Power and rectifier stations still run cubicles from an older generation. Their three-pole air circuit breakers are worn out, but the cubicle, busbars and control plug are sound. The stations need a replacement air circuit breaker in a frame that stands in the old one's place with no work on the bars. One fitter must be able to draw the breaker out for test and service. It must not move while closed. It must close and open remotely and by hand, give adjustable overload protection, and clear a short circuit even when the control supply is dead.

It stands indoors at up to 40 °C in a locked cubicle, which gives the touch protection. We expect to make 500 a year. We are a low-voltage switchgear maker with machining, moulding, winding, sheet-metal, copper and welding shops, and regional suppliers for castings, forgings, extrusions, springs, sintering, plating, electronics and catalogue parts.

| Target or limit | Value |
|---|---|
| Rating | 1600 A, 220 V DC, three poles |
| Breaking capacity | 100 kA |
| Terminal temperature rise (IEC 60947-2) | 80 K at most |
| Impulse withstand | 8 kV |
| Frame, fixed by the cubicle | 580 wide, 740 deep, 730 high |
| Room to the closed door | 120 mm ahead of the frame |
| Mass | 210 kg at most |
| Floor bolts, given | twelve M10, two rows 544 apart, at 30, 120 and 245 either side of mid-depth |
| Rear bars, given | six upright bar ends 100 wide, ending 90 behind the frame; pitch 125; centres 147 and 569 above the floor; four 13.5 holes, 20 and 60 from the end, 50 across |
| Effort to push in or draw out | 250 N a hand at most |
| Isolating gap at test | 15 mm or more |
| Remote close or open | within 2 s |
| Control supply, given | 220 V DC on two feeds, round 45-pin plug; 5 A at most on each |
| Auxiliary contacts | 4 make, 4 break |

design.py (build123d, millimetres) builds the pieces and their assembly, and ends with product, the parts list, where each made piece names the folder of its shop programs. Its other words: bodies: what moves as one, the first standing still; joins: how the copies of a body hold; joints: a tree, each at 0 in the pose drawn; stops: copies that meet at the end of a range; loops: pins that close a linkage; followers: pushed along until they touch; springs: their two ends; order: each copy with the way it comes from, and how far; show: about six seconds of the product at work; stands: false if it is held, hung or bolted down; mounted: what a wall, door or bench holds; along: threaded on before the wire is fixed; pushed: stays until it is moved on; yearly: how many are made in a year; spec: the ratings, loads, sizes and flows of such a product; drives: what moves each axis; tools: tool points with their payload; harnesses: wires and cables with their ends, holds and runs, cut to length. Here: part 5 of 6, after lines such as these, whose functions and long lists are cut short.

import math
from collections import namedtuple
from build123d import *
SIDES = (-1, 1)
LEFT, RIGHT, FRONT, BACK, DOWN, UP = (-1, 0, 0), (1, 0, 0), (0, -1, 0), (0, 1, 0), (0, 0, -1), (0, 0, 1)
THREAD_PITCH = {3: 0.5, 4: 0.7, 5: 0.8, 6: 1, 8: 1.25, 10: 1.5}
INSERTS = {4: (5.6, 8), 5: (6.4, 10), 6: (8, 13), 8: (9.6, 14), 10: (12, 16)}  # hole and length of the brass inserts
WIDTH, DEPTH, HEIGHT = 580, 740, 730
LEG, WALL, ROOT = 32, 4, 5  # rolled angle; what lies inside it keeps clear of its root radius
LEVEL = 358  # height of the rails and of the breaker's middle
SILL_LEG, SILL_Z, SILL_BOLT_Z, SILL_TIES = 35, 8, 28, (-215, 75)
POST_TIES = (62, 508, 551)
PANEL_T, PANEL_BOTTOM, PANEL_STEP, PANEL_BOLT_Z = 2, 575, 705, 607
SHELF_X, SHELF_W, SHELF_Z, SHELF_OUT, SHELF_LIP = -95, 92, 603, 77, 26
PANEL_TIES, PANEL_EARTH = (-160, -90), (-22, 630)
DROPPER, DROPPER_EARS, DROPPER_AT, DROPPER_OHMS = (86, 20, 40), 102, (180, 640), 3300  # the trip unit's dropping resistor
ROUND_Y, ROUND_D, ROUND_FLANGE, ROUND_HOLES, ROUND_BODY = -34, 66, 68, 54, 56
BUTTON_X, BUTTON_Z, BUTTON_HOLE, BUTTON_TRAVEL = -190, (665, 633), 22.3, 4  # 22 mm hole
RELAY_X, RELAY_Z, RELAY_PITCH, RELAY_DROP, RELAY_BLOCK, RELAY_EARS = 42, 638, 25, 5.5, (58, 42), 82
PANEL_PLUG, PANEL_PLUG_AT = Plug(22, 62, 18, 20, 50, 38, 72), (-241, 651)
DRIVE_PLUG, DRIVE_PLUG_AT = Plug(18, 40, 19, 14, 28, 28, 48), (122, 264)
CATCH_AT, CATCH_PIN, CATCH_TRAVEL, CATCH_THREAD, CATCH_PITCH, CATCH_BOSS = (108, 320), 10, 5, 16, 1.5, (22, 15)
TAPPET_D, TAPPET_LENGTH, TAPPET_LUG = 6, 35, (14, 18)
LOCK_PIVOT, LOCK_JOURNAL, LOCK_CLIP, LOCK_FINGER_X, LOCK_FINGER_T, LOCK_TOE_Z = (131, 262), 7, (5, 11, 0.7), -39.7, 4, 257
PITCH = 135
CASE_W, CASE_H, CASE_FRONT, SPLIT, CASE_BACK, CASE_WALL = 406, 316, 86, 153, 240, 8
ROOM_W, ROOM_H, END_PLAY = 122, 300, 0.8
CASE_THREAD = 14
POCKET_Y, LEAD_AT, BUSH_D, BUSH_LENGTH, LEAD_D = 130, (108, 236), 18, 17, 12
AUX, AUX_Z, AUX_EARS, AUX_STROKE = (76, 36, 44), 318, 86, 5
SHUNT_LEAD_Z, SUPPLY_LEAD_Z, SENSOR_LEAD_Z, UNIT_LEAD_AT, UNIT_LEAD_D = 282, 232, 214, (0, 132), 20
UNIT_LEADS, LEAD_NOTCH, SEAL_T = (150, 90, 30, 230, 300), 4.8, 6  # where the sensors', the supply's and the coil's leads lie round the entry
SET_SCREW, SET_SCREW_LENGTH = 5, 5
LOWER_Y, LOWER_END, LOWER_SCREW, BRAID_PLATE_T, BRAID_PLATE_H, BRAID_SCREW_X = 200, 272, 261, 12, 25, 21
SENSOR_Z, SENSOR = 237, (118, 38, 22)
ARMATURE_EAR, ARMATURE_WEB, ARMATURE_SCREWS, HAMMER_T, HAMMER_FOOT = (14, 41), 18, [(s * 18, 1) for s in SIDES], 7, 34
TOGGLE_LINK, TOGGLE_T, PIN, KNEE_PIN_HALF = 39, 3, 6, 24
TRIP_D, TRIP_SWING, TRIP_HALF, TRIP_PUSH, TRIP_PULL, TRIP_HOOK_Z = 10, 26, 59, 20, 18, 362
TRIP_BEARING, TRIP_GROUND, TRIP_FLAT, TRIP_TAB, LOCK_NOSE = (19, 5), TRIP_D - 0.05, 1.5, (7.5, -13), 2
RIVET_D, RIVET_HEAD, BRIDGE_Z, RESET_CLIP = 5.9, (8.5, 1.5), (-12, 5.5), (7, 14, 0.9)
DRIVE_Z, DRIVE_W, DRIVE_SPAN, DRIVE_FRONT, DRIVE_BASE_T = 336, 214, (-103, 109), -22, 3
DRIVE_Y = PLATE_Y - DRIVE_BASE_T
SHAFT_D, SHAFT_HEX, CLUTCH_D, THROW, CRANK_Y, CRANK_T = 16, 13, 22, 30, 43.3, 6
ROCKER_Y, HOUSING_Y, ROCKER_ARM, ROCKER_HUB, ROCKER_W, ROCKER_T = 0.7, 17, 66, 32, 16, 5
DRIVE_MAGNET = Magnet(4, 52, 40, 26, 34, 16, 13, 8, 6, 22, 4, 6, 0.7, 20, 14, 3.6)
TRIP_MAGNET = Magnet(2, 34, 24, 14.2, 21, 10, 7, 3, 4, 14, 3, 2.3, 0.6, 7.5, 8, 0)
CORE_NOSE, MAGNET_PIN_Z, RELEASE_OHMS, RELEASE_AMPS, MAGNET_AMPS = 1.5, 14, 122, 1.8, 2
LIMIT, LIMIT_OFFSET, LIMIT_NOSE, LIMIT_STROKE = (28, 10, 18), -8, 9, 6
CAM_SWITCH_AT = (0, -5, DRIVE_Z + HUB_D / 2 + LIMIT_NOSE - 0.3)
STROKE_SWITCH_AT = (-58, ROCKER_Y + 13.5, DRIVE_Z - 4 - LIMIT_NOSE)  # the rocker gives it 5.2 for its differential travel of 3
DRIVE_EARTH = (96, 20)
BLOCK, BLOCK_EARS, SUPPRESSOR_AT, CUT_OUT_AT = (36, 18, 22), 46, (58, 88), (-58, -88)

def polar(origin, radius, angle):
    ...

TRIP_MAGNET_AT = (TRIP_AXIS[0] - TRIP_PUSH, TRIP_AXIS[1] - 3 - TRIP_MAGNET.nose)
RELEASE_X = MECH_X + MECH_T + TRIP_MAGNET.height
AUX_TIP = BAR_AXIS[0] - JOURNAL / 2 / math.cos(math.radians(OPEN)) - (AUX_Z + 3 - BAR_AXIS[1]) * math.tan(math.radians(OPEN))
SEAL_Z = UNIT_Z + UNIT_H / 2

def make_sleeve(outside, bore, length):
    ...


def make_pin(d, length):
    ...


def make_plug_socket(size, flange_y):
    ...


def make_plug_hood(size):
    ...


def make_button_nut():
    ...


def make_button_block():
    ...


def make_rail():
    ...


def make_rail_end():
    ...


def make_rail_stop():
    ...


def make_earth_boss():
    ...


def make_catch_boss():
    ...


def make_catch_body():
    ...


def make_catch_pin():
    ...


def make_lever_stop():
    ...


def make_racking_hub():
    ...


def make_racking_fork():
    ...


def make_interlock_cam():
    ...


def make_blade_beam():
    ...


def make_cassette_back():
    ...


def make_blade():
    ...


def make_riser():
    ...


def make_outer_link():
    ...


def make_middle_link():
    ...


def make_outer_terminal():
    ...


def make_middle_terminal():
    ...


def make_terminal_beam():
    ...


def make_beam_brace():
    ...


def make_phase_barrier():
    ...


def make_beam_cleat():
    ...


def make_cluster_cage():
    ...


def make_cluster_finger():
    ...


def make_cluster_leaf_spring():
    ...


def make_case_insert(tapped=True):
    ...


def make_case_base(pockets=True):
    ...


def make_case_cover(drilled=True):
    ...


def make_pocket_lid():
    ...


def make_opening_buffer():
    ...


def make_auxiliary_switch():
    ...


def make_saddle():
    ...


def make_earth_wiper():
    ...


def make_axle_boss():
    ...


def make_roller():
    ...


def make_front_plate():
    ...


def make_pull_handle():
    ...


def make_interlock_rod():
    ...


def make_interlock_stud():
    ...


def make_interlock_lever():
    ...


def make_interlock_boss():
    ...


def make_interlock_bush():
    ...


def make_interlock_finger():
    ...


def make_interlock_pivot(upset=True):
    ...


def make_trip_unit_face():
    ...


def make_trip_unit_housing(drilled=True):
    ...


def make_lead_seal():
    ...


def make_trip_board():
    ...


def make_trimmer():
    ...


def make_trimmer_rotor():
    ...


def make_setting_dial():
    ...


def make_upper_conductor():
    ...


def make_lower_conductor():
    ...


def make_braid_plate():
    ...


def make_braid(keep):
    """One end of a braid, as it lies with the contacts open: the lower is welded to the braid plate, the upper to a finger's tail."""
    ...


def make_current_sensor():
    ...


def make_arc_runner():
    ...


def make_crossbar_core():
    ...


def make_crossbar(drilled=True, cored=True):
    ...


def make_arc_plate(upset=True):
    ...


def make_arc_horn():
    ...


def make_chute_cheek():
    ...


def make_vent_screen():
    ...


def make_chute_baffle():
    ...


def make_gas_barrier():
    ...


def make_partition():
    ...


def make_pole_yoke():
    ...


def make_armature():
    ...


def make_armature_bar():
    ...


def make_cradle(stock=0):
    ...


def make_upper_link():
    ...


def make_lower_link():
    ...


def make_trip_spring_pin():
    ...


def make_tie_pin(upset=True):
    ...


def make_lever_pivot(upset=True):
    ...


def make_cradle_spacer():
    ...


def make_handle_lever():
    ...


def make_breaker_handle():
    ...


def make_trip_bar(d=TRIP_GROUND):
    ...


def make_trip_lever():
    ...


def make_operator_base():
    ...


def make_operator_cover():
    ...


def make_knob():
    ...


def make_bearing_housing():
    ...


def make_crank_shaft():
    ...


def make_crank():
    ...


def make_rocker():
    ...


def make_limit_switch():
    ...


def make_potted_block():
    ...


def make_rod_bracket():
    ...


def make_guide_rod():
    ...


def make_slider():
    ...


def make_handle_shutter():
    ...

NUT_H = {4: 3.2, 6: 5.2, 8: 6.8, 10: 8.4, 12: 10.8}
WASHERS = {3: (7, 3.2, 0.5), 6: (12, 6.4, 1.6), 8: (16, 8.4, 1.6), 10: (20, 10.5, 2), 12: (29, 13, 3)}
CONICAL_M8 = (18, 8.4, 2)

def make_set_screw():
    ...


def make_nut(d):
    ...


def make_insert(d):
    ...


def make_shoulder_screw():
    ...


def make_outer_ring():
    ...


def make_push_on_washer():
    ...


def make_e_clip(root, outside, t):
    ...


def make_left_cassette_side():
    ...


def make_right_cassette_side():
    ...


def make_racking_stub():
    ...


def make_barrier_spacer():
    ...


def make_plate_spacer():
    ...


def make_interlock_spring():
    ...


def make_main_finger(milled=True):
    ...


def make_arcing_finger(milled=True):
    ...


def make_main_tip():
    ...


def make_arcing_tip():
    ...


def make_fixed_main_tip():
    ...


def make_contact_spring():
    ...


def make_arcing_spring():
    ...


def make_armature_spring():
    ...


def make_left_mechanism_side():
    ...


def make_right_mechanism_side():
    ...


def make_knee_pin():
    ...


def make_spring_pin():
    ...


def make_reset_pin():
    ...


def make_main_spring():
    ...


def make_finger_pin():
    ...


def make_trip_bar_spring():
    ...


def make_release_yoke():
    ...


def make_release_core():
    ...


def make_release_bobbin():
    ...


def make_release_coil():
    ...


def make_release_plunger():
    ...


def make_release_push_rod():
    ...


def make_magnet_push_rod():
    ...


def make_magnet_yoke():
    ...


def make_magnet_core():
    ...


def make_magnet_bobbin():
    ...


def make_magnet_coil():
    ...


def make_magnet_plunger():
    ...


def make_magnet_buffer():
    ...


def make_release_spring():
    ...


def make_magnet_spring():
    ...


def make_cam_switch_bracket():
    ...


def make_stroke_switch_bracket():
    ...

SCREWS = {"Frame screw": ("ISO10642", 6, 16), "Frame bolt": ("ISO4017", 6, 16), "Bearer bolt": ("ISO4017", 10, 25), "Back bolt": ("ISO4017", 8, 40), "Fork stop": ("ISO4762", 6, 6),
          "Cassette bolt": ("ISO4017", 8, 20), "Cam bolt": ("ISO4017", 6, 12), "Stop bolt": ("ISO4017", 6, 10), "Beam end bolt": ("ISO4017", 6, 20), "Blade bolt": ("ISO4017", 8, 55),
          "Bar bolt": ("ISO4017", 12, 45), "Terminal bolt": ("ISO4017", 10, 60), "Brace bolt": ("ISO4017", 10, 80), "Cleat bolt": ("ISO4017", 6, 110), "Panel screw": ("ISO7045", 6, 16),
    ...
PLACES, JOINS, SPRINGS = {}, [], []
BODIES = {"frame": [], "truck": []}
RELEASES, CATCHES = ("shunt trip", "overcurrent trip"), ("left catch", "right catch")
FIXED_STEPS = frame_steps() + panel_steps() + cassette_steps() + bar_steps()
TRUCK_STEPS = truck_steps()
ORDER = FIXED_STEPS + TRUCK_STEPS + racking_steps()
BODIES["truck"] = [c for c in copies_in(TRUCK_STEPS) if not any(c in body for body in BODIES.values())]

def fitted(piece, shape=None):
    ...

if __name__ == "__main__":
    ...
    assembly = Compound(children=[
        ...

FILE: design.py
        *fitted("Button nut", make_button_nut()),  # Button nut
        *fitted("Button block", make_button_block()),  # Button block
        *fitted("Left cassette side", make_left_cassette_side()),  # Left cassette side
        *fitted("Right cassette side", make_right_cassette_side()),  # Right cassette side
        *fitted("Rail", make_rail()),  # Rail
        *fitted("Rail end", make_rail_end()),  # Rail end
        *fitted("Rail stop", make_rail_stop()),  # Rail stop
        *fitted("Earth boss", make_earth_boss()),  # Earth boss
        *fitted("Lever stop", make_lever_stop()),  # Lever stop
        *fitted("Catch boss", make_catch_boss()),  # Catch boss
        *fitted("Catch body", make_catch_body()),  # Catch body
        *fitted("Catch pin", make_catch_pin()),  # Catch pin
        *fitted("Interlock cam", make_interlock_cam()),  # Interlock cam
        *fitted("Racking hub", make_racking_hub()),  # Racking hub
        *fitted("Racking stub", make_racking_stub()),  # Racking stub
        *fitted("Racking fork", make_racking_fork()),  # Racking fork
        *fitted("Racking clip", make_e_clip(12, 23, 1.3)),  # Racking clip
        *fitted("Racking wave washer", make_sleeve(28, 17, 0.5)),  # Racking wave washer
        *fitted("Cassette back", make_cassette_back()),  # Cassette back
        *fitted("Blade beam", make_blade_beam()),  # Blade beam
        *fitted("Blade", make_blade()),  # Blade
        *fitted("Riser", make_riser()),  # Riser
        *fitted("Outer link", make_outer_link()),  # Outer link
        *fitted("Middle link", make_middle_link()),  # Middle link
        *fitted("Outer terminal", make_outer_terminal()),  # Outer terminal
        *fitted("Middle terminal", make_middle_terminal()),  # Middle terminal
        *fitted("Terminal beam", make_terminal_beam()),  # Terminal beam
        *fitted("Beam brace", make_beam_brace()),  # Beam brace
        *fitted("Beam cleat", make_beam_cleat()),  # Beam cleat
        *fitted("Phase barrier", make_phase_barrier()),  # Phase barrier
        *fitted("Barrier spacer", make_barrier_spacer()),  # Barrier spacer
        *fitted("Cluster cage", make_cluster_cage()),  # Cluster cage
        *fitted("Cluster finger", make_cluster_finger()),  # Cluster finger
        *fitted("Cluster leaf spring", make_cluster_leaf_spring()),  # Cluster leaf spring
        *fitted("Case base", make_case_base()),  # Case base
        *fitted("Case insert", make_case_insert()),  # Case insert
        *fitted("Case cover", make_case_cover()),  # Case cover
        *fitted("Pocket lid", make_pocket_lid()),  # Pocket lid
        *fitted("Opening buffer", make_opening_buffer()),  # Opening buffer
        *fitted("Auxiliary switch", make_auxiliary_switch()),  # Auxiliary switch
        *fitted("Auxiliary plunger", make_pin(6, AUX_TIP - POCKET_Y + AUX_STROKE + 10)),  # Auxiliary plunger
        *fitted("Cable bush", make_sleeve(BUSH_D, LEAD_D, BUSH_LENGTH)),  # Cable bush
        *fitted("Saddle", make_saddle()),  # Saddle
        *fitted("Earth wiper", make_earth_wiper()),  # Earth wiper
        *fitted("Axle boss", make_axle_boss()),  # Axle boss
        *fitted("Roller", make_roller()),  # Roller
        *fitted("Roller screw", make_shoulder_screw()),  # Roller screw
        *fitted("Front plate", make_front_plate()),  # Front plate
        *fitted("Pull handle", make_pull_handle()),  # Pull handle
        *fitted("Plate spacer", make_plate_spacer()),  # Plate spacer
        *fitted("Interlock rod", make_interlock_rod()),  # Interlock rod
        *fitted("Interlock stud", make_interlock_stud()),  # Interlock stud
        *fitted("Interlock tappet", make_pin(TAPPET_D, TAPPET_LENGTH)),  # Interlock tappet
        *fitted("Interlock lever", make_interlock_lever()),  # Interlock lever
        *fitted("Interlock boss", make_interlock_boss()),  # Interlock boss
        *fitted("Interlock bush", make_interlock_bush()),  # Interlock bush
        *fitted("Interlock finger", make_interlock_finger()),  # Interlock finger
        *fitted("Interlock pivot", make_interlock_pivot()),  # Interlock pivot
        *fitted("Interlock clip", make_e_clip(*LOCK_CLIP)),  # Interlock clip
        *fitted("Push-on washer", make_push_on_washer()),  # Push-on washer
        *fitted("Interlock spring", make_interlock_spring()),  # Interlock spring
        *fitted("Trip unit face", make_trip_unit_face()),  # Trip unit face
        *fitted("Trip unit housing", make_trip_unit_housing()),  # Trip unit housing
        *fitted("Lead seal", make_lead_seal()),  # Lead seal
        *fitted("Trip board", make_trip_board()),  # Trip board
        *fitted("Setting dial", make_setting_dial()),  # Setting dial
        *fitted("Setting trimmer", make_trimmer()),  # Setting trimmer
        *fitted("Trimmer rotor", make_trimmer_rotor()),  # Trimmer rotor
        *fitted("Upper conductor", make_upper_conductor()),  # Upper conductor
        *fitted("Lower conductor", make_lower_conductor()),  # Lower conductor
        *fitted("Current sensor", make_current_sensor()),  # Current sensor
        *fitted("Braid plate", make_braid_plate()),  # Braid plate
        *fitted("Braid fixed end", make_braid(Keep.BOTTOM)),  # Braid fixed end
        *fitted("Braid moving end", make_braid(Keep.TOP)),  # Braid moving end
        *fitted("Main finger", make_main_finger()),  # Main finger
        *fitted("Arcing finger", make_arcing_finger()),  # Arcing finger
        *fitted("Main tip", make_main_tip()),  # Main tip
        *fitted("Arcing tip", make_arcing_tip()),  # Arcing tip
        *fitted("Fixed main tip", make_fixed_main_tip()),  # Fixed main tip
        *fitted("Crossbar", make_crossbar()),  # Crossbar
        *fitted("Crossbar core", make_crossbar_core()),  # Crossbar core
        *fitted("Finger pin", make_finger_pin()),  # Finger pin
        *fitted("Contact spring", make_contact_spring()),  # Contact spring
        *fitted("Arcing spring", make_arcing_spring()),  # Arcing spring
        *fitted("Arc runner", make_arc_runner()),  # Arc runner
        *fitted("Arc plate", make_arc_plate()),  # Arc plate
        *fitted("Arc horn", make_arc_horn()),  # Arc horn
        *fitted("Chute cheek", make_chute_cheek()),  # Chute cheek
        *fitted("Vent screen", make_vent_screen()),  # Vent screen
        *fitted("Chute baffle", make_chute_baffle()),  # Chute baffle
        *fitted("Gas barrier", make_gas_barrier()),  # Gas barrier
        *fitted("Partition", make_partition()),  # Partition
        *fitted("Pole yoke", make_pole_yoke()),  # Pole yoke
        *fitted("Armature", make_armature()),  # Armature
        *fitted("Armature bar", make_armature_bar()),  # Armature bar
        *fitted("Armature spring", make_armature_spring()),  # Armature spring
        *fitted("Left mechanism side", make_left_mechanism_side()),  # Left mechanism side
        *fitted("Right mechanism side", make_right_mechanism_side()),  # Right mechanism side
        *fitted("Tie pin", make_tie_pin()),  # Tie pin
        *fitted("Cradle spacer", make_cradle_spacer()),  # Cradle spacer
        *fitted("Cradle", make_cradle()),  # Cradle
        *fitted("Upper link", make_upper_link()),  # Upper link
        *fitted("Lower link", make_lower_link()),  # Lower link
        *fitted("Toggle pin", make_pin(PIN, 12)),  # Toggle pin
        *fitted("Knee pin", make_knee_pin()),  # Knee pin
        *fitted("Crossbar pin", make_pin(PIN, 20)),  # Crossbar pin
        *fitted("Handle lever", make_handle_lever()),  # Handle lever
        *fitted("Breaker handle", make_breaker_handle()),  # Breaker handle
        *fitted("Lever pivot", make_lever_pivot()),  # Lever pivot
        *fitted("Spring pin", make_spring_pin()),  # Spring pin
        *fitted("Reset pin", make_reset_pin()),  # Reset pin
        *fitted("Reset pin clip", make_e_clip(*RESET_CLIP)),  # Reset pin clip
        *fitted("Main spring", make_main_spring()),  # Main spring
        *fitted("Trip bar", make_trip_bar()),  # Trip bar
        *fitted("Trip bearing inner ring", make_sleeve(12.9, TRIP_D, TRIP_BEARING[1])),  # Trip bearing inner ring
        *fitted("Trip bearing outer ring", make_outer_ring()),  # Trip bearing outer ring
        *fitted("Trip lever", make_trip_lever()),  # Trip lever
        *fitted("Trip spring pin", make_trip_spring_pin()),  # Trip spring pin
        *fitted("Trip bar spring", make_trip_bar_spring()),  # Trip bar spring
        *fitted("Release yoke", make_release_yoke()),  # Release yoke
        *fitted("Release core", make_release_core()),  # Release core
        *fitted("Release bobbin", make_release_bobbin()),  # Release bobbin
        *fitted("Release coil", make_release_coil()),  # Release coil
        *fitted("Release plunger", make_release_plunger()),  # Release plunger
        *fitted("Release push rod", make_release_push_rod()),  # Release push rod
        *fitted("Magnet push rod", make_magnet_push_rod()),  # Magnet push rod
        *fitted("Magnet yoke", make_magnet_yoke()),  # Magnet yoke
        *fitted("Magnet core", make_magnet_core()),  # Magnet core
        *fitted("Magnet bobbin", make_magnet_bobbin()),  # Magnet bobbin
        *fitted("Magnet coil", make_magnet_coil()),  # Magnet coil
        *fitted("Magnet plunger", make_magnet_plunger()),  # Magnet plunger
        *fitted("Release spring", make_release_spring()),  # Release spring
        *fitted("Release clip", make_e_clip(2.3, 6, 0.6)),  # Release clip
        *fitted("Magnet spring", make_magnet_spring()),  # Magnet spring
        *fitted("Magnet buffer", make_magnet_buffer()),  # Magnet buffer
        *fitted("Magnet clip", make_e_clip(6, 12, 0.7)),  # Magnet clip
        *fitted("Magnet pin", make_pin(4, 14)),  # Magnet pin
        *fitted("Operator base", make_operator_base()),  # Operator base
        *fitted("Operator cover", make_operator_cover()),  # Operator cover
        *fitted("Knob", make_knob()),  # Knob
        *fitted("Knob pin", make_pin(4, 30)),  # Knob pin
        *fitted("Bearing housing", make_bearing_housing()),  # Bearing housing
        *fitted("Backstop clutch", make_sleeve(CLUTCH_D, SHAFT_D + 0.04, 26)),  # Backstop clutch
        *fitted("Drive clutch", make_sleeve(CLUTCH_D, SHAFT_D + 0.04, 16)),  # Drive clutch
        *fitted("Crank shaft", make_crank_shaft()),  # Crank shaft
        *fitted("Crank", make_crank()),  # Crank
        *fitted("Crank pin", make_pin(10, 14)),  # Crank pin
        *fitted("Rocker", make_rocker()),  # Rocker
        *fitted("Cam switch", make_limit_switch()),  # Cam switch
        *fitted("Cam switch plunger", make_pin(4, LIMIT_NOSE + 3)),  # Cam switch plunger
        *fitted("Stroke switch", make_limit_switch()),  # Stroke switch
        *fitted("Stroke switch plunger", make_pin(4, LIMIT_NOSE + 3)),  # Stroke switch plunger
        *fitted("Thermal cut-out", make_potted_block()),  # Thermal cut-out
        *fitted("Coil suppressor", make_potted_block()),  # Coil suppressor
        *fitted("Cam switch bracket", make_cam_switch_bracket()),  # Cam switch bracket
        *fitted("Stroke switch bracket", make_stroke_switch_bracket()),  # Stroke switch bracket
        *fitted("Rod bracket", make_rod_bracket()),  # Rod bracket
        *fitted("Guide rod", make_guide_rod()),  # Guide rod
        *fitted("Slider", make_slider()),  # Slider
        *fitted("Handle shutter", make_handle_shutter()),  # Handle shutter
        *fitted("Operator socket", make_plug_socket(DRIVE_PLUG, -3)),  # Operator socket
        *fitted("Operator plug", make_plug_hood(DRIVE_PLUG)),  # Operator plug
        *fitted("Insert M4", make_insert(4)),  # Insert M4
        *fitted("Insert M5", make_insert(5)),  # Insert M5
        *fitted("Insert M6", make_insert(6)),  # Insert M6
        *fitted("Insert M8", make_insert(8)),  # Insert M8
        *fitted("Insert M10", make_insert(10)),  # Insert M10
        *fitted("Nut M4", make_nut(4)),  # Nut M4
        *fitted("Nut M6", make_nut(6)),  # Nut M6
        *fitted("Nut M8", make_nut(8)),  # Nut M8
        *fitted("Nut M10", make_nut(10)),  # Nut M10
        *fitted("Nut M12", make_nut(12)),  # Nut M12
        *fitted("Washer M3", make_sleeve(*WASHERS[3])),  # Washer M3
        *fitted("Washer M6", make_sleeve(*WASHERS[6])),  # Washer M6
        *fitted("Washer M8", make_sleeve(*WASHERS[8])),  # Washer M8
        *fitted("Washer M10", make_sleeve(*WASHERS[10])),  # Washer M10
        *fitted("Washer M12", make_sleeve(*WASHERS[12])),  # Washer M12
        *fitted("Conical washer M8", make_sleeve(*CONICAL_M8)),  # Conical washer M8
        *fitted("Frame screw"),  # Frame screw
        *fitted("Frame bolt"),  # Frame bolt
        *fitted("Bearer bolt"),  # Bearer bolt
        *fitted("Cassette bolt"),  # Cassette bolt
        *fitted("Cam bolt"),  # Cam bolt
        *fitted("Stop bolt"),  # Stop bolt
        *fitted("Fork stop"),  # Fork stop
        *fitted("Back bolt"),  # Back bolt
        *fitted("Beam end bolt"),  # Beam end bolt
        *fitted("Blade bolt"),  # Blade bolt
        *fitted("Bar bolt"),  # Bar bolt
        *fitted("Terminal bolt"),  # Terminal bolt
        *fitted("Brace bolt"),  # Brace bolt
        *fitted("Cleat bolt"),  # Cleat bolt
        *fitted("Panel screw"),  # Panel screw
        *fitted("Conductor screw"),  # Conductor screw
        *fitted("Braid plate screw"),  # Braid plate screw
        *fitted("Braid joint screw"),  # Braid joint screw
        *fitted("Case screw"),  # Case screw
        *fitted("Saddle bolt"),  # Saddle bolt
        *fitted("Front plate bolt"),  # Front plate bolt
        *fitted("Screw M3x5"),  # Screw M3x5
        *fitted("Screw M3x12"),  # Screw M3x12
        *fitted("Screw M4x8"),  # Screw M4x8
        *fitted("Screw M4x12"),  # Screw M4x12
        *fitted("Screw M4x20"),  # Screw M4x20
        *fitted("Screw M5x10"),  # Screw M5x10
        *fitted("Screw M5x16"),  # Screw M5x16
        *fitted("Earth screw"),  # Earth screw
        *fitted("Set screw", make_set_screw()),  # Set screw
        *fitted("Tapping screw"),  # Tapping screw
    ])

# Material, finish and the pieces made of it. The frame's zinc is passivated olive grey, the panel's yellow.
MADE = [
    ("mild steel S235", "#98a096 zinc steel", ["Left front post", "Right front post", "Rear post", "Left bottom stringer", "Right bottom stringer", "Left top stringer", "Right top stringer",
                                               "Left upright", "Right upright", "Corner gusset", "Upright gusset", "Rear gusset", "Rail stay", "Front sill", "Top tie", "Rear tie", "Cassette bearer"]),
    ("steel DC01", "#8f7645 zinc steel", ["Control panel"]),
    ("steel DC01", "#878e86 zinc steel", ["Front plate"]),
    ("steel DC01", "zinc steel", ["Arc plate", "Arc horn", "Vent screen", "Release yoke", "Operator base", "Rod bracket", "Cam switch bracket", "Stroke switch bracket"]),
    ("steel DC01", "copper", ["Arc runner"]),
    ("mild steel S235", "#96978e zinc steel", ["Left cassette side", "Right cassette side", "Rail", "Rail end", "Rail stop", "Earth boss", "Lever stop", "Catch boss", "Interlock cam"]),
    ("mild steel S235", "zinc steel", ["Saddle", "Pull handle", "Interlock stud", "Interlock boss", "Magnet yoke", "Bearing housing", "Pole yoke", "Armature"]),
    ("ductile iron", "blackened steel", ["Slider"]),
    ("structural steel S355", "zinc steel", ["Racking hub", "Racking stub", "Racking fork", "Axle boss", "Upper link", "Crank", "Rocker",
                                             "Left mechanism side", "Right mechanism side", "Handle lever", "Interlock lever"]),
    ("free-cutting steel 11SMnPb30", "zinc steel", ["Plate spacer", "Release core", "Release plunger", "Magnet core", "Magnet plunger", "Trip spring pin", "Cradle spacer"]),
    ("steel C45", "blackened steel", ["Interlock rod"]),
    ("mild steel S235", "blackened steel", ["Crossbar core"]),
    ("cold-heading steel C10C", "zinc steel", ["Tie pin", "Lever pivot", "Interlock pivot"]),
    ("alloy steel 42CrMo4", "blackened steel", ["Knee pin", "Spring pin", "Reset pin"]),
    ("case-hardening steel 16MnCr5", "blackened steel", ["Cradle", "Trip bar", "Crank shaft"]),
    ("spring steel", "blackened steel", ["Interlock spring", "Contact spring", "Arcing spring", "Armature spring", "Trip bar spring", "Release spring", "Magnet spring"]),
    ("spring steel FDSiCr", "blackened steel", ["Main spring"]),
    ("stainless steel 304", "stainless steel", ["Cluster cage"]),
    ("stainless steel 303", "stainless steel", ["Guide rod", "Magnet push rod", "Release push rod", "Finger pin"]),
    ("stainless spring steel 301", "stainless steel", ["Cluster leaf spring"]),
    ("phosphor bronze", "bronze", ["Earth wiper"]),
    ("bronze CuSn12", "bronze", ["Roller", "Interlock bush"]),
    ("copper ETP", "#b9a395 copper", ["Riser", "Outer link", "Middle link"]),
    ("copper ETP", "silver", ["Blade", "Outer terminal", "Middle terminal", "Cluster finger", "Upper conductor", "Lower conductor", "Braid plate", "Main finger", "Arcing finger"]),
    ("silver contact AgNi", "silver", ["Main tip", "Fixed main tip"]),
    ("tungsten-copper contact", "copper", ["Arcing tip"]),
    ("copper winding", "copper", ["Release coil", "Magnet coil"]),
    ("BMC", "#ead9a6 plastic", ["Case base", "Case cover", "Crossbar", "Armature bar"]),
    ("GPO-3 laminate", "#c4b3a6 plastic", ["Panel shield", "Chute cheek", "Cassette back", "Blade beam", "Phase barrier", "Chute baffle", "Gas barrier", "Pocket lid", "Partition", "Handle shutter", "Beam brace"]),
    ("G10 laminate", "#b9b27a plastic", ["Interlock finger", "Lower link"]),
    ("phenolic laminate", "#63351f plastic", ["Terminal beam"]),
    ("PA6 cast", "#6f6a64 plastic", ["Beam cleat", "Barrier spacer"]),
    ("bakelite", "#1c1614 plastic", ["Operator cover"]),
    ("PC-ABS V0", "#aaa08e plastic", ["Trip unit face"]),
    ("melamine", "#aaa08e plastic", ["Trip unit housing"]),
    ("PBT-GF30 V0", "black plastic", ["Release bobbin", "Magnet bobbin"]),
    ("BMC", "black plastic", ["Breaker handle", "Trip lever"]),
    ("acetal (POM)", "#b5ac98 plastic", ["Setting dial"]),
    ("rubber NBR", "black rubber", ["Lead seal", "Magnet buffer"]),
    ("silicone HTV", "#9a4a32 rubber", ["Opening buffer"]),
    ("melamine", "#c6bfac plastic", ["Knob"]),
    ("FR4", "green", ["Trip board"]),
]
BUTTON = "industrial push button 22 mm, momentary, flush, 2 NO"
STROKE_SWITCH = "snap-action limit switch, 1 NC, 220 V DC 10 A with blow-out magnet, sprung plunger, travel 6, differential travel 3"
CAM_SWITCH = "snap-action limit switch, 2 changeovers, 220 V DC 6 A with blow-out magnet, sprung plunger, differential travel 0.3"
AUXILIARY = "auxiliary switch block, 4 NO + 4 NC, 220 V DC 2.5 A, 6 A thermal, with sprung plunger, a further NO (17-18) that cuts the shunt trip, and through terminals 19-20, 21-22 and 23-24"
TRIMMER = "trimmer potentiometer 10 mm, 100k linear, 240 degrees, hexagon rotor with friction"
CATCH = "short index plunger M16x1.5, pin 10, travel 5, with rest position"
SHUNT = "square copper braid 95 mm2 of 0.07 mm wires, 12 x 12, one length of 77 with compacted ends"
PIECES = {name: {"folder": name.lower().replace(" ", "_"), "material": material, "finish": finish} for material, finish, names in MADE for name in names}
PIECES.update({name: {"bought": f"{standard} {'M' * (standard != 'TAPPING')}{d}x{length}", "finish": "zinc steel"} for name, (standard, d, length) in SCREWS.items()})
PIECES["Set screw"] = {"bought": f"ISO4026 M{SET_SCREW}x{SET_SCREW_LENGTH}", "finish": "zinc steel"}
PIECES.update({f"Nut M{d}": {"bought": f"ISO4032 M{d}"} for d in NUT_H})
PIECES.update({f"Washer M{d}": {"bought": f"ISO7089 M{d}"} for d in (3, 6, 8, 10)})
PIECES.update({name: {"bought": what} for name, what in {
    "Trip bearing inner ring": "BEARING 6800", "Trip bearing outer ring": "BEARING 6800", "Toggle pin": "ISO2338 6x12", "Crossbar pin": "ISO2338 6x20",
    "Magnet pin": "ISO2338 4x14", "Crank pin": "ISO2338 10x14", "Knob pin": "ISO2338 4x30", "Interlock tappet": "ISO2338 6x35",
    "Racking clip": "DIN6799 12", "Reset pin clip": "DIN6799 7", "Magnet clip": "DIN6799 6", "Interlock clip": "DIN6799 5", "Release clip": "DIN6799 2.3"}.items()})
PIECES.update({name: dict(zip(("bought", "material", "finish", "grams"), row)) for name, row in {
    "Washer M12": ("conical spring washer DIN 6796 M12, 29 x 13 x 3", "spring steel", "zinc steel", 12),
    "Conical washer M8": ("conical spring washer DIN 6796 M8, 18 x 8.4 x 2", "spring steel", "zinc steel", 3),
    "Case insert": ("blind knurled insert for moulding in, M6 x 19, DIN 16903", "brass", "brass", 4),
    "Thermal cut-out": ("thermal overload cut-out with leads, 220 V DC 1 A, opens in 3 s at 4 A and stays open while live", "pbt", "black plastic", 26),
    "Push-on washer": ("toothed push-on retaining washer for a plain shaft 8, 16 x 0.3", "spring steel", "zinc steel", 0.4),
    "Braid fixed end": (SHUNT, "copper braid", "copper", 46), "Braid moving end": (SHUNT, "copper braid", "copper", 24),
    "Catch body": (CATCH, "steel", "zinc steel", 26), "Catch pin": (CATCH, "hardened steel pin with a pa6 knob", "black plastic", 28),
    "Coil suppressor": ("potted coil suppressor with leads: varistor 320 V DC and RC 1 uF 47 ohm, for 220 V DC 10 A", "pbt", "#2b4f8c plastic", 28),
    "Racking wave washer": ("wave washer 28 x 17 x 0.5", "spring steel", "blackened steel", 1.5),
    "Roller screw": ("shoulder screw 10 x 10, M8, ISO 7379, 12.9, zinc flake coated", "alloy steel 12.9", "#96978e zinc steel", 20),
    "Button barrel": (BUTTON, "pa66", "chrome", 12), "Off button": (BUTTON, "pc", "#c8101e plastic", 2.5), "On button": (BUTTON, "pc", "black plastic", 2.5),
    "Button nut": (BUTTON, "pa66", "grey plastic", 3), "Button block": (BUTTON, "pa66", "grey plastic", 19),
    "Auxiliary switch": (AUXILIARY, "pa66", "black plastic", 150), "Auxiliary plunger": (AUXILIARY, "pa66", "white plastic", 2),
    "Cam switch": (CAM_SWITCH, "pbt", "black plastic", 10), "Cam switch plunger": (CAM_SWITCH, "pom", "white plastic", 0.3),
    "Stroke switch": (STROKE_SWITCH, "pbt", "black plastic", 9), "Stroke switch plunger": (STROKE_SWITCH, "pom", "white plastic", 0.3),
    "Setting trimmer": (TRIMMER, "pbt", "black plastic", 0.6), "Trimmer rotor": (TRIMMER, "pom", "white plastic", 0.1),
    **dict.fromkeys(("Earth stud", "Weld stud"), ("weld stud M4 x 10, ISO 13918 PT", "mild steel", "copper", 1)),
    "Dropping resistor": ("aluminium-cased wirewound resistor with leads, 3k3, 220 V DC 14 W in use, 60 W rated", "aluminium", "aluminium", 150),
    "Cable bush": ("rubber cable bush 18 x 12 x 17", "rubber EPDM", "black rubber", 3),
    "Round connector": ("round flange connector, shell 60, 45 pins, 500 V 10 A", "aluminium", "aluminium", 190),
    "Panel socket": ("rectangular panel socket, 22 ways, 500 V 6 A", "pbt", "#77706c plastic", 35),
    "Panel plug": ("rectangular cable plug with hood, 22 ways, 500 V 6 A", "pbt", "#77706c plastic", 55),
    "Operator socket": ("rectangular surface socket, 7 ways, 500 V 6 A", "pbt", "#77706c plastic", 20),
    "Operator plug": ("rectangular cable plug with hood, 7 ways, 500 V 6 A", "pbt", "#77706c plastic", 22),
    "Relay socket": ("twin socket for 14 blade relays, screw terminals, 300 V 7 A, with a through terminal 29", "pa66", "black plastic", 85),
    "Relay": ("plug-in relay, 14 blade, coil 220 V DC, 4 changeover contacts 6 A", "pc", "#c9c4b8 plastic", 35),
    "Current sensor": ("Hall current sensor 1600 A, range 10 kA, supply 5 V 15 mA, window 100.5 x 12.5", "PC V0 with iron and copper", "#1f6b55 plastic", 380),
    "Drive clutch": ("drawn cup roller clutch 16 x 22 x 16, 20 N m", "bearing steel", "steel", 18),
    "Backstop clutch": ("drawn cup roller clutch with needle bearings 16 x 22 x 26, 20 N m", "bearing steel", "steel", 28)}.items()})
PIECES.update({f"Insert M{d}": {"bought": f"tapered knurled press-in insert for thermosets, M{d} x {length}", "material": "brass", "finish": "brass",
                                "threads": [{"male": False, "d": d, "pitch": THREAD_PITCH[d], "from": [0, 0, 0], "to": [0, 0, -length]}]} for d, (_, length) in INSERTS.items() if f"Insert M{d}" in PLACES})
PIECES["Round connector"]["inside"] = "black plastic"
for name in ("Frame screw", "Bearer bolt", "Cam bolt", "Stop bolt"):
    PIECES[name]["finish"] = PIECES["Rear post"]["finish"]
for name in ("Cluster leaf spring", "Earth wiper"):
    PIECES[name]["flexible"] = True
for name in ("Tie pin", "Lever pivot", "Interlock pivot", "Arc plate"):
    PIECES[name]["set"] = True
for name, male, d, pitch, start, end in (("Roller screw", True, 8, 1.25, -2.8, -13), *[(stud, True, 4, 0.7, 0.8, 10) for stud in ("Earth stud", "Weld stud")],
                                         ("Button barrel", True, 22, 1.5, -1, -14), ("Button nut", False, 22, 1.5, -2, -7),
                                         ("Catch body", True, CATCH_THREAD, CATCH_PITCH, -1, -CATCH_BOSS[1]), ("Case insert", False, 6, THREAD_PITCH[6], 0, -CASE_THREAD)):
    PIECES[name]["threads"] = [{"male": male, "d": d, "pitch": pitch, "from": [0, 0, start], "to": [0, 0, end]}]


def joint(kind, body, on, at, axis, end=None, **more):
    return {"name": body, "type": kind, "on": on, "moves": body, "at": list(at), "axis": list(axis), **({"range": [0, end]} if end else {}), **more}


MAGNET_PINS = [(s * ROCKER_ARM, ROCKER_Y + 13.5, DRIVE_Z - s * DRIVE_MAGNET.stroke / 2) for s in SIDES]
HANDS = list(zip(SIDES, ("left", "right"), (1, 2)))
SOLENOIDS = list(zip(SIDES, RELEASES, (1, 2)))

# Supplies and loads
# - Main circuit, 220 V DC 1600 A: bars, clusters, contacts and braids, from the upper to the lower rear terminals.
#   They lie open (IP00): the cubicle's walls and door keep hands off them.
# - Control, 220 V DC, through the round connector X1, on two fused feeds: L+ for the trip unit and the shunt trip (4 A fuse), M+ for the operator (6 A fuse;
#   4 A in pulses for 1.2 s). X1 also brings the remote commands TRIP, ON (close) and K2 (open).
# - Operator magnets, 2 A each and 4 A together: relay K1 (socket terminals 1 to 14) closes and K2 (15 to 28) opens through the black cable, whose pin 7 earths
#   operator, front plate and handles. The stroke switch breaks both coils at the end of each stroke. A relay holds itself; after half a turn the cam switch
#   cuts the coils with one pole and the relay's holding feed with the other. The thermal cut-out ends a stalled run. The suppressor lies across the coils.
# - OFF goes before ON, and the breaker doesn't pump: a close command and K1's own hold reach K1 only through K2's break contact 26-18. K2 picks up wherever the
#   crank stands, and so ends a closing run, which K1 breaks with three contacts in series. A close command that stands on holds K2 through 26-22 until it is taken away.
# - Shunt trip, 1.8 A, from X1 or from L+ straight through the Off button, so that it needs neither relay nor operator; a contact cuts it as the breaker opens.
#   It and the 4 make and 4 break auxiliary contacts, 1 A, go through plug X3 and the white sleeve.
# - Trip board, from X3 through the auxiliary switch's terminals: L+, 1.8 A as it fires the overcurrent trip, and 64 mA through the dropping resistor, which gives
#   its 14 W to the control panel. The board takes 50 mA of that with its three sensors at 5 V, so it works down to 80% of the supply.
#   The armatures trip the breaker on a short circuit with no supply at all.
BLACK_D = 10
SILL_TOP, BEHIND_POST = SILL_Z + SILL_LEG, (LEG - 12 - WIDTH / 2, WALL + BLACK_D / 2 + 0.3)
COIL_Y = DRIVE_Y - DRIVE_MAGNET.height
COIL_R, RELEASE_R = (DRIVE_MAGNET.coil - 1) / 2, (TRIP_MAGNET.coil - 1) / 2
AUXILIARY_CABLE = {"kind": "8x0.25 flex cable", "d": 5.2}
OPERATOR_AMPS = 2 * MAGNET_AMPS
OPERATOR_CORES = [("CLOSE", 1, "relays.7", "brown", OPERATOR_AMPS), ("OPEN", 2, "relays.19", "black", OPERATOR_AMPS), ("L-", 3, "relays.29", "blue", OPERATOR_AMPS),
                  ("HOLD1", 4, "relays.12", "grey", 0.1), ("HOLD2", 5, "relays.24", "white", 0.1), ("M+", 6, "relays.23", "red", 0.1),
                  ("PE", 7, "earth.1", "green-yellow", 0)]  # net, pin of plug and socket, end in the panel
OPERATOR_PINS = {net: f"socket.{pin}" for net, pin, *_ in OPERATOR_CORES}
BREAKER_PINS = {"TRIP": 17, "L-": 19, "L+": 21}  # of X1, X3 and the auxiliary switch, where each goes on from the next terminal


def wire_end(on, by, at, out, **more):
    return {"on": on, "by": by, "at": list(at), "out": out, **more}


def plug_end(name, size, at, face_y, ways):
    clamp = (at[0], face_y - size.deep - size.hood_deep / 2 - 2, at[1] - size.hood_h / 2 - 6)
    return wire_end(f"{name} socket-1", f"heavy-duty {ways}", clamp, DOWN, drawn=f"{name} plug-1", amps=6)


def switch_end(name, side, at, pitch):
    return wire_end(f"{name} switch-1", "solder", (at[0] + side * LIMIT_OFFSET, at[1], at[2] - side * LIMIT[2]), (0, 0, -side), row=RIGHT, pitch=pitch)


def tie(copy, at, along):
    return {"tie": copy, "at": list(at), "along": along}


def sealed(copy, at):
    """Silicone holds a cable where it passes a pole's wall, and keeps the arc gas in."""
    return {"by": "glue", "on": copy, "at": list(at), "along": RIGHT}


def entry(angle):
    """Silicone holds a cable in its notch of the trip unit's seal."""
    return {"by": "glue", "on": "Trip unit housing-1", "at": [*polar(UNIT_LEAD_AT, (UNIT_LEAD_D - LEAD_NOTCH) / 2, angle), SEAL_Z - SEAL_T / 2], "along": DOWN, "after": "@trip unit housing"}


def board_end(reference, keyed):
    return {"board": "Trip board-1", "ref": reference, "keyed": keyed}


def sensor_cable(n, x, *way):
    """The cable that a current sensor comes with, led along the case's joint and kept down under the armature bar."""
    side, y = math.copysign(1, x), SPLIT + 5.2
    on_the_way = {"wall": sealed("Case base-1", (side * PITCH / 2, y, SENSOR_LEAD_Z - 1.7)), "floor": sealed("Case base-1", (side * (RELEASE_X - HAMMER_T), y, LEVEL - ROOM_H / 2 + 2))}
    return {"name": f"Sensor cable {n}", "after": "@arc chute 6",
            "ends": {"sensor": wire_end(f"Current sensor-{n}", "lead", (x, LOWER_Y - 7, SENSOR_Z - SENSOR[2] / 2), DOWN),
                     "board": {**board_end(f"J{n + 2}", "sleeve in the pole's colour"), "fitted_in_place": True}},
            "holds": {"entry": entry(UNIT_LEADS[n - 1]), **(on_the_way if x else {})},
            "runs": [["sensor", *way, "board"]],
            "cables": [{"kind": "3x0.14 flex cable", "d": 3, "from": "sensor", "to": "board",
                        "cores": [[net, str(k), str(k), colour, 0.01] for k, (net, colour) in enumerate((("+5V", "red"), (f"I{n}", "white"), ("L-", "blue")), 1)]}]}


HARNESSES = [
    {"name": "Operator cable",
     "ends": {"operator": plug_end("Operator", DRIVE_PLUG, DRIVE_PLUG_AT, DRIVE_Y, 7),
              "jacket": {"by": "strip", "at": [PANEL_TIES[1] + 35, 12, PANEL_BOTTOM + 9], "along": RIGHT},
              "earth": wire_end("Earth stud-1", "ring M4", (PANEL_EARTH[0], WALL + PANEL_T + 0.8, PANEL_EARTH[1]), DOWN, row=BACK),
              "relays": wire_end("Relay socket-1", "ferrule", (RELAY_X, WALL + 10, RELAY_Z - RELAY_BLOCK[1] / 2), DOWN, row=RIGHT, pitch=6.6)},
     "holds": {"sill right": tie("Front sill-1", (SILL_TIES[1] - 4, 2 * WALL + 4, SILL_TOP + 4), (-0.8, 0.48, -0.36)), "sill left": tie("Front sill-1", (SILL_TIES[0], 14, 22), (-1, 0, 0.25)),
               "post foot": tie("Left front post-1", (BEHIND_POST[0] + 8, BEHIND_POST[1] + 1, POST_TIES[0] + 5), (-0.2, 0, 1)), "post": tie("Left front post-1", (*BEHIND_POST, POST_TIES[1]), UP),
               "corner": {"by": "tape", "on": "Control panel-1", "at": [PANEL_TIES[0] - 60, 11.3, PANEL_BOTTOM + 9], "along": RIGHT},
               "panel left": tie("Control panel-1", (PANEL_TIES[0], 11.3, PANEL_BOTTOM + 9), RIGHT), "panel right": tie("Control panel-1", (PANEL_TIES[1], 11.3, PANEL_BOTTOM + 9), RIGHT)},
     "runs": [["operator", 325, [128, -14, 206], [144, -62, 174], [150, -88, 132], [129, -62, 88], [95, -12, 54], "sill right", 296, [0, 22, 26], "sill left", 72, "post foot",
               446, [-264, 14, 120], [-263, 18, 214], [-267, 13, 387], "post", 104, "corner", 60, "panel left", 70, "panel right", 35, "jacket"], {"via": ["jacket", 110, "relays"], "cover": "sleeve"}, ["jacket", 125, [-40, 38, 588], "earth"]],
     "wires": [[net, f"jacket.{pin}", end, f"1 mm2 {colour} flex", amps] for net, pin, end, colour, amps in OPERATOR_CORES],
     "cables": [{"kind": "7x1 flex cable", "d": BLACK_D, "from": "operator", "to": "jacket", "cores": [[net, str(pin), str(pin), colour, amps] for net, pin, _, colour, amps in OPERATOR_CORES]}]},
    {"name": "Breaker lead",
     "ends": {"X3": plug_end("Panel", PANEL_PLUG, PANEL_PLUG_AT, WALL, 22),
              "switch": wire_end("Auxiliary switch-1", "solder", (-PITCH - 4, LEAD_AT[0], AUX_Z - AUX[2] / 2), DOWN, row=RIGHT, pitch=3.5, after="Auxiliary switch-1")},
     "holds": {"post top": tie("Left front post-1", (LEG + 6.5 - WIDTH / 2, -2, POST_TIES[2]), (0, 0.3, -1)), "post": tie("Left front post-1", (LEG + 6 - WIDTH / 2, 7, POST_TIES[1]), (0, 0.15, -1)),
               "bush": {"by": "Cable bush-1", "at": [(BUSH_LENGTH - CASE_W + 1) / 2, *LEAD_AT], "along": RIGHT}},
     "runs": [{"via": ["X3", 79, "post top", 44, "post", 352, [-253, 22, 456], [-251, 27, 373], [-240, 70, 320], [-234, 130, 275], "bush", 95, "switch"], "cover": "white sleeve"}],
     "wires": [[net, f"X3.{k}", f"switch.{k}", "0.75 mm2 white flex", RELEASE_AMPS] for net, k in BREAKER_PINS.items()] + [["+9V", "X3.22", "switch.23", "0.35 mm2 white flex", 0.1]],
     "cables": [{**AUXILIARY_CABLE, "from": "X3", "to": "switch", "amps": 1}] * 2},  # four make contacts on pins 1 to 8, four break contacts on pins 9 to 16, one to one

    {"name": "Panel wiring", "after": "Round connector-1",
     "ends": {"X1": wire_end("Round connector-1", "solder", (SHELF_X, ROUND_Y, SHELF_Z - 20), (0, 0.8, -0.6), row=RIGHT, pitch=2.8),
              "X3": wire_end("Panel socket-1", "solder", (PANEL_PLUG_AT[0], WALL + PANEL_T + 3, PANEL_PLUG_AT[1]), BACK, row=UP, pitch=2.8),
              "relays": wire_end("Relay socket-1", "ferrule", (RELAY_X, WALL + 21, RELAY_Z - RELAY_BLOCK[1] / 2), DOWN, row=RIGHT, pitch=6.6),
              "coils": wire_end("Relay socket-1", "ferrule", (RELAY_X - RELAY_BLOCK[0] / 2, WALL + 18, RELAY_Z + 14), LEFT, row=BACK, pitch=6.6),
              "dropper": wire_end("Dropping resistor-1", "lead", (DROPPER_AT[0] - DROPPER[0] / 2, WALL + PANEL_T + 12, DROPPER_AT[1] - 14), LEFT),
              **{name: wire_end(f"Button block-{n}", "ferrule", (BUTTON_X - 19, WALL + 38, z - 10), LEFT, row=BACK, pitch=9) for name, n, z in zip(("off", "on"), (1, 2), BUTTON_Z)}},
     "holds": {"middle": {"at": [SHELF_X - 45, 34, PANEL_BOTTOM + 8], "along": LEFT}, "left": {"at": [PANEL_PLUG_AT[0], 44, PANEL_BOTTOM + 28], "along": UP},
               "mount": {"by": "tape", "on": "Control panel-1", "at": [-6, WALL + PANEL_T + 4.8, PANEL_BOTTOM + 25], "along": (1, 0, -0.3)},
               "far mount": {"by": "tape", "on": "Control panel-1", "at": [RELAY_X + 40, WALL + PANEL_T + 2.5, PANEL_BOTTOM + 14], "along": (1, 0, 0.6)}},
     "runs": [{"via": ["X1", 100, [SHELF_X - 5, 4, PANEL_BOTTOM - 7], "middle", 110, "left"], "cover": "white sleeve"},
              {"via": ["middle", 143, [-60, 34, 598], "mount", 68, [30, 24, 590], "relays"], "cover": "white sleeve"}, ["mount", 100, [-30, 26, 630], "coils"], ["mount", 95, "far mount", 75, "dropper"],
              *[{"via": ["left", length, end], "cover": "white sleeve"} for end, length in (("X3", 70), ("off", 70), ("on", 37))]],
     "wires": [[net, f"X1.{k}", f"X3.{k}", f"0.5 mm2 {colour} flex", RELEASE_AMPS] for (net, k), colour in zip(BREAKER_PINS.items(), ("white", "blue", "red"))] + [
         ["M+", "X1.23", "relays.9", "0.75 mm2 red flex", OPERATOR_AMPS], ["L-", "X1.24", "relays.29", "0.75 mm2 blue flex", OPERATOR_AMPS],
         ["L+", "X3.21", "off.1", "0.5 mm2 red flex", RELEASE_AMPS], ["TRIP", "off.2", "X3.17", "0.5 mm2 white flex", RELEASE_AMPS],
         ["L+", "X1.21", "dropper.1", "0.35 mm2 white PTFE", 0.1], ["+9V", "dropper.2", "X3.22", "0.35 mm2 white PTFE", 0.1],
         *[[net, a, b, "0.5 mm2 white flex", 0.1] for net, a, b in (
             ("M+", "X1.23", "off.3"), ("M+", "off.3", "on.3"), ("ON", "on.4", "relays.8"), ("ON", "X1.25", "relays.26"),
             ("K2", "off.4", "coils.28"), ("K2", "X1.26", "relays.20"), ("L-", "X1.24", "coils.13"))]],
     "cables": [{**AUXILIARY_CABLE, "from": "X3", "to": "X1", "amps": 1}] * 2},  # the make and the break contacts: pins 1 to 16, one to one
    {"name": "Relay links", "after": "Relay socket-1",
     "ends": {name: wire_end("Relay socket-1", "ferrule", (RELAY_X, WALL + 26, RELAY_Z + s * 15), BACK, row=RIGHT, pitch=6.6) for s, name in zip(SIDES, ("lower", "upper"))},
     "runs": [["lower", 45, "upper"]],
     "wires": [[net, f"lower.{a}", f"upper.{b}", "0.75 mm2 red flex", OPERATOR_AMPS] for net, a, b in (("M+", 9, 23), ("CLOSE1", 5, 10), ("CLOSE2", 6, 11))] + [
         [net, f"lower.{a}", f"upper.{b}", "0.5 mm2 white flex", 0.1] for net, a, b in (("L-", 13, 27), ("ON", 8, 26), ("K1", 18, 14), ("K2", 20, 22), ("K2", 28, 22))]},
    {"name": "Operator wiring", "after": "Operator socket-1",
     "ends": {"socket": wire_end("Operator socket-1", "solder", (DRIVE_PLUG_AT[0] - DRIVE_PLUG.w / 2, DRIVE_Y - 9, DRIVE_PLUG_AT[1]), LEFT, row=UP, pitch=3.5),
              "earth": wire_end("Earth screw-1", "ring M4", (DRIVE_EARTH[0], DRIVE_Y, DRIVE_Z + DRIVE_EARTH[1]), DOWN, row=FRONT),
              "left coil": wire_end("Magnet coil-1", "lead", (COIL_R - ROCKER_ARM, COIL_Y, DRIVE_Z + 58), RIGHT),
              "right coil": wire_end("Magnet coil-2", "lead", (ROCKER_ARM + COIL_R, COIL_Y, DRIVE_Z - 28), RIGHT),
              "suppressor": wire_end("Coil suppressor-1", "lead", (SUPPRESSOR_AT[0] + 8, DRIVE_Y - 12, DRIVE_Z + SUPPRESSOR_AT[1] - BLOCK[2] / 2), DOWN),
              "cut-out": wire_end("Thermal cut-out-1", "lead", (CUT_OUT_AT[0] + BLOCK[0] / 2, DRIVE_Y - 12, DRIVE_Z + CUT_OUT_AT[1] + 4), RIGHT),
              "cam": switch_end("Cam", -1, CAM_SWITCH_AT, 4.5), "stroke": switch_end("Stroke", 1, STROKE_SWITCH_AT, 6)},
     "holds": {"low": {"at": [95, 17, DRIVE_Z - 50], "along": UP}, "side": {"at": [70, 8, DRIVE_Z + 42], "along": (-0.7, 0, 0.7)}, "high": {"at": [35, 5, DRIVE_Z + 64], "along": LEFT},
               "under": {"at": [0, 24, DRIVE_Z - 79], "along": LEFT}},
     "runs": [["socket", 33, "low", 105, [94, 12, DRIVE_Z], "side", 45, "high", 90, "left coil"], ["high", 41, "cam"], ["low", 32, "right coil"], ["low", 65, "earth"], ["side", 40, "suppressor"],
              {"via": ["low", 122, [93, 22, DRIVE_Z - 77], [72, 25, DRIVE_Z - 79], "under", 41, "cut-out"], "dressed": True}, {"via": ["under", 91, [-58, 14, DRIVE_Z - 60], "stroke"], "dressed": True}],
     "wires": [[net, a or OPERATOR_PINS[net], b, f"{size} mm2 {colour} flex", amps] for net, a, b, size, colour, amps in (
         ("CLOSE", None, "cam.2", 0.75, "brown", OPERATOR_AMPS), ("OPEN", None, "cam.3", 0.75, "black", OPERATOR_AMPS), ("RUN", "cam.1", "cut-out.1", 0.75, "red", OPERATOR_AMPS),
         ("COOL", "cut-out.2", "stroke.1", 0.75, "red", OPERATOR_AMPS), ("PULSE", "stroke.2", "left coil.1", 0.5, "red", MAGNET_AMPS), ("PULSE", "stroke.2", "right coil.1", 0.5, "red", MAGNET_AMPS),
         ("PULSE", "stroke.2", "suppressor.1", 0.5, "red", 0.1), ("L-", None, "right coil.2", 0.5, "blue", MAGNET_AMPS), ("L-", None, "left coil.2", 0.5, "blue", MAGNET_AMPS),
         ("L-", None, "suppressor.2", 0.5, "blue", 0.1), ("M+", None, "cam.4", 0.5, "red", 0.1), ("HOLD1", None, "cam.5", 0.5, "grey", 0.1),
         ("HOLD2", None, "cam.6", 0.5, "white", 0.1), ("PE", None, "earth.1", 1, "green-yellow", 0))]},
    {"name": "Shunt trip leads", "after": "Auxiliary switch-1",
     "ends": {"coil": wire_end("Release coil-1", "lead", (-RELEASE_X - RELEASE_R, TRIP_MAGNET_AT[0], SHUNT_LEAD_Z), LEFT, row=BACK, pitch=2.2),
              "switch": wire_end("Auxiliary switch-1", "solder", (AUX[0] / 2 - PITCH - 3, LEAD_AT[0], AUX_Z - AUX[2] / 2), DOWN, row=BACK, pitch=5)},
     "runs": [{"via": ["coil", 50, "switch"], "cover": "sleeve"}],
     "wires": [["TRIP", "coil.1", "switch.18", "0.35 mm2 red flex", RELEASE_AMPS], ["L-", "coil.2", "switch.20", "0.35 mm2 blue flex", RELEASE_AMPS]]},
    {"name": "Overcurrent trip leads", "after": "@trip unit housing",
     "ends": {"coil": wire_end("Release coil-2", "lead", (RELEASE_X, TRIP_MAGNET_AT[0] + RELEASE_R, SHUNT_LEAD_Z), BACK, row=RIGHT, pitch=2.2), "board": board_end("J2", "black housing")},
     "holds": {"entry": entry(UNIT_LEADS[4])},
     "runs": [{"via": ["coil", 115, [40, 133, 267], [12, 130, 240], [5, 127, 215], "entry", 85, [-12, 134, 172], [-40, 140, 171], "board"], "cover": "sleeve"}],
     "wires": [["+220V", "coil.1", "board.1", "0.35 mm2 red flex", RELEASE_AMPS], ["FIRE", "coil.2", "board.2", "0.35 mm2 black flex", RELEASE_AMPS]]},
    {"name": "Trip unit supply", "after": "@trip unit housing",
     "ends": {"switch": wire_end("Auxiliary switch-1", "solder", (AUX[0] / 2 - PITCH - 3, LEAD_AT[0] + 12, AUX_Z - AUX[2] / 2), DOWN, row=BACK, pitch=5), "board": board_end("J1", "red housing"),
              "feed": board_end("J6", "narrow housing")},
     "holds": {"wall": sealed("Case cover-1", (-PITCH / 2, 112.5, SUPPLY_LEAD_Z)), "entry": entry(UNIT_LEADS[3])},
     "runs": [{"via": ["switch", 85, [-86, 116, 258], [-79, 112, 236], "wall", 90, [-30, 114, 227], [-5, 127, 212], "entry", 70, [-16, 138, 183], [-42, 140, 186], "board"], "cover": "sleeve"},
              ["entry", 50, [-12, 138, 180], "feed"]],
     "wires": [["L+", "switch.22", "board.1", "0.35 mm2 red flex", RELEASE_AMPS], ["L-", "switch.20", "board.2", "0.35 mm2 blue flex", RELEASE_AMPS],
               ["+9V", "switch.24", "feed.1", "0.35 mm2 white flex", 0.1]]},
    sensor_cable(1, -95, 60, [-93, 175, 212], "wall", 26, "floor", 55, [-20, 148, 214], "entry", 100, [-12, 138, 173], [-32, 138, 174], [-32, 137, 190], [-14, 130, 186]),
    sensor_cable(2, 0, 75, [0, 175, 212], [0, 152, 214], "entry", 125, [4, 138, 171], [26, 136, 171]),
    sensor_cable(3, 95, 60, [93, 175, 212], "wall", 26, "floor", 55, [20, 148, 214], "entry", 62, [22, 138, 176]),
]

product = {
    "name": "Draw-out air circuit breaker 1600 A in a retrofit frame",
    "yearly": 500,
    "pieces": PIECES,
    "bodies": BODIES,
    "joins": JOINS,
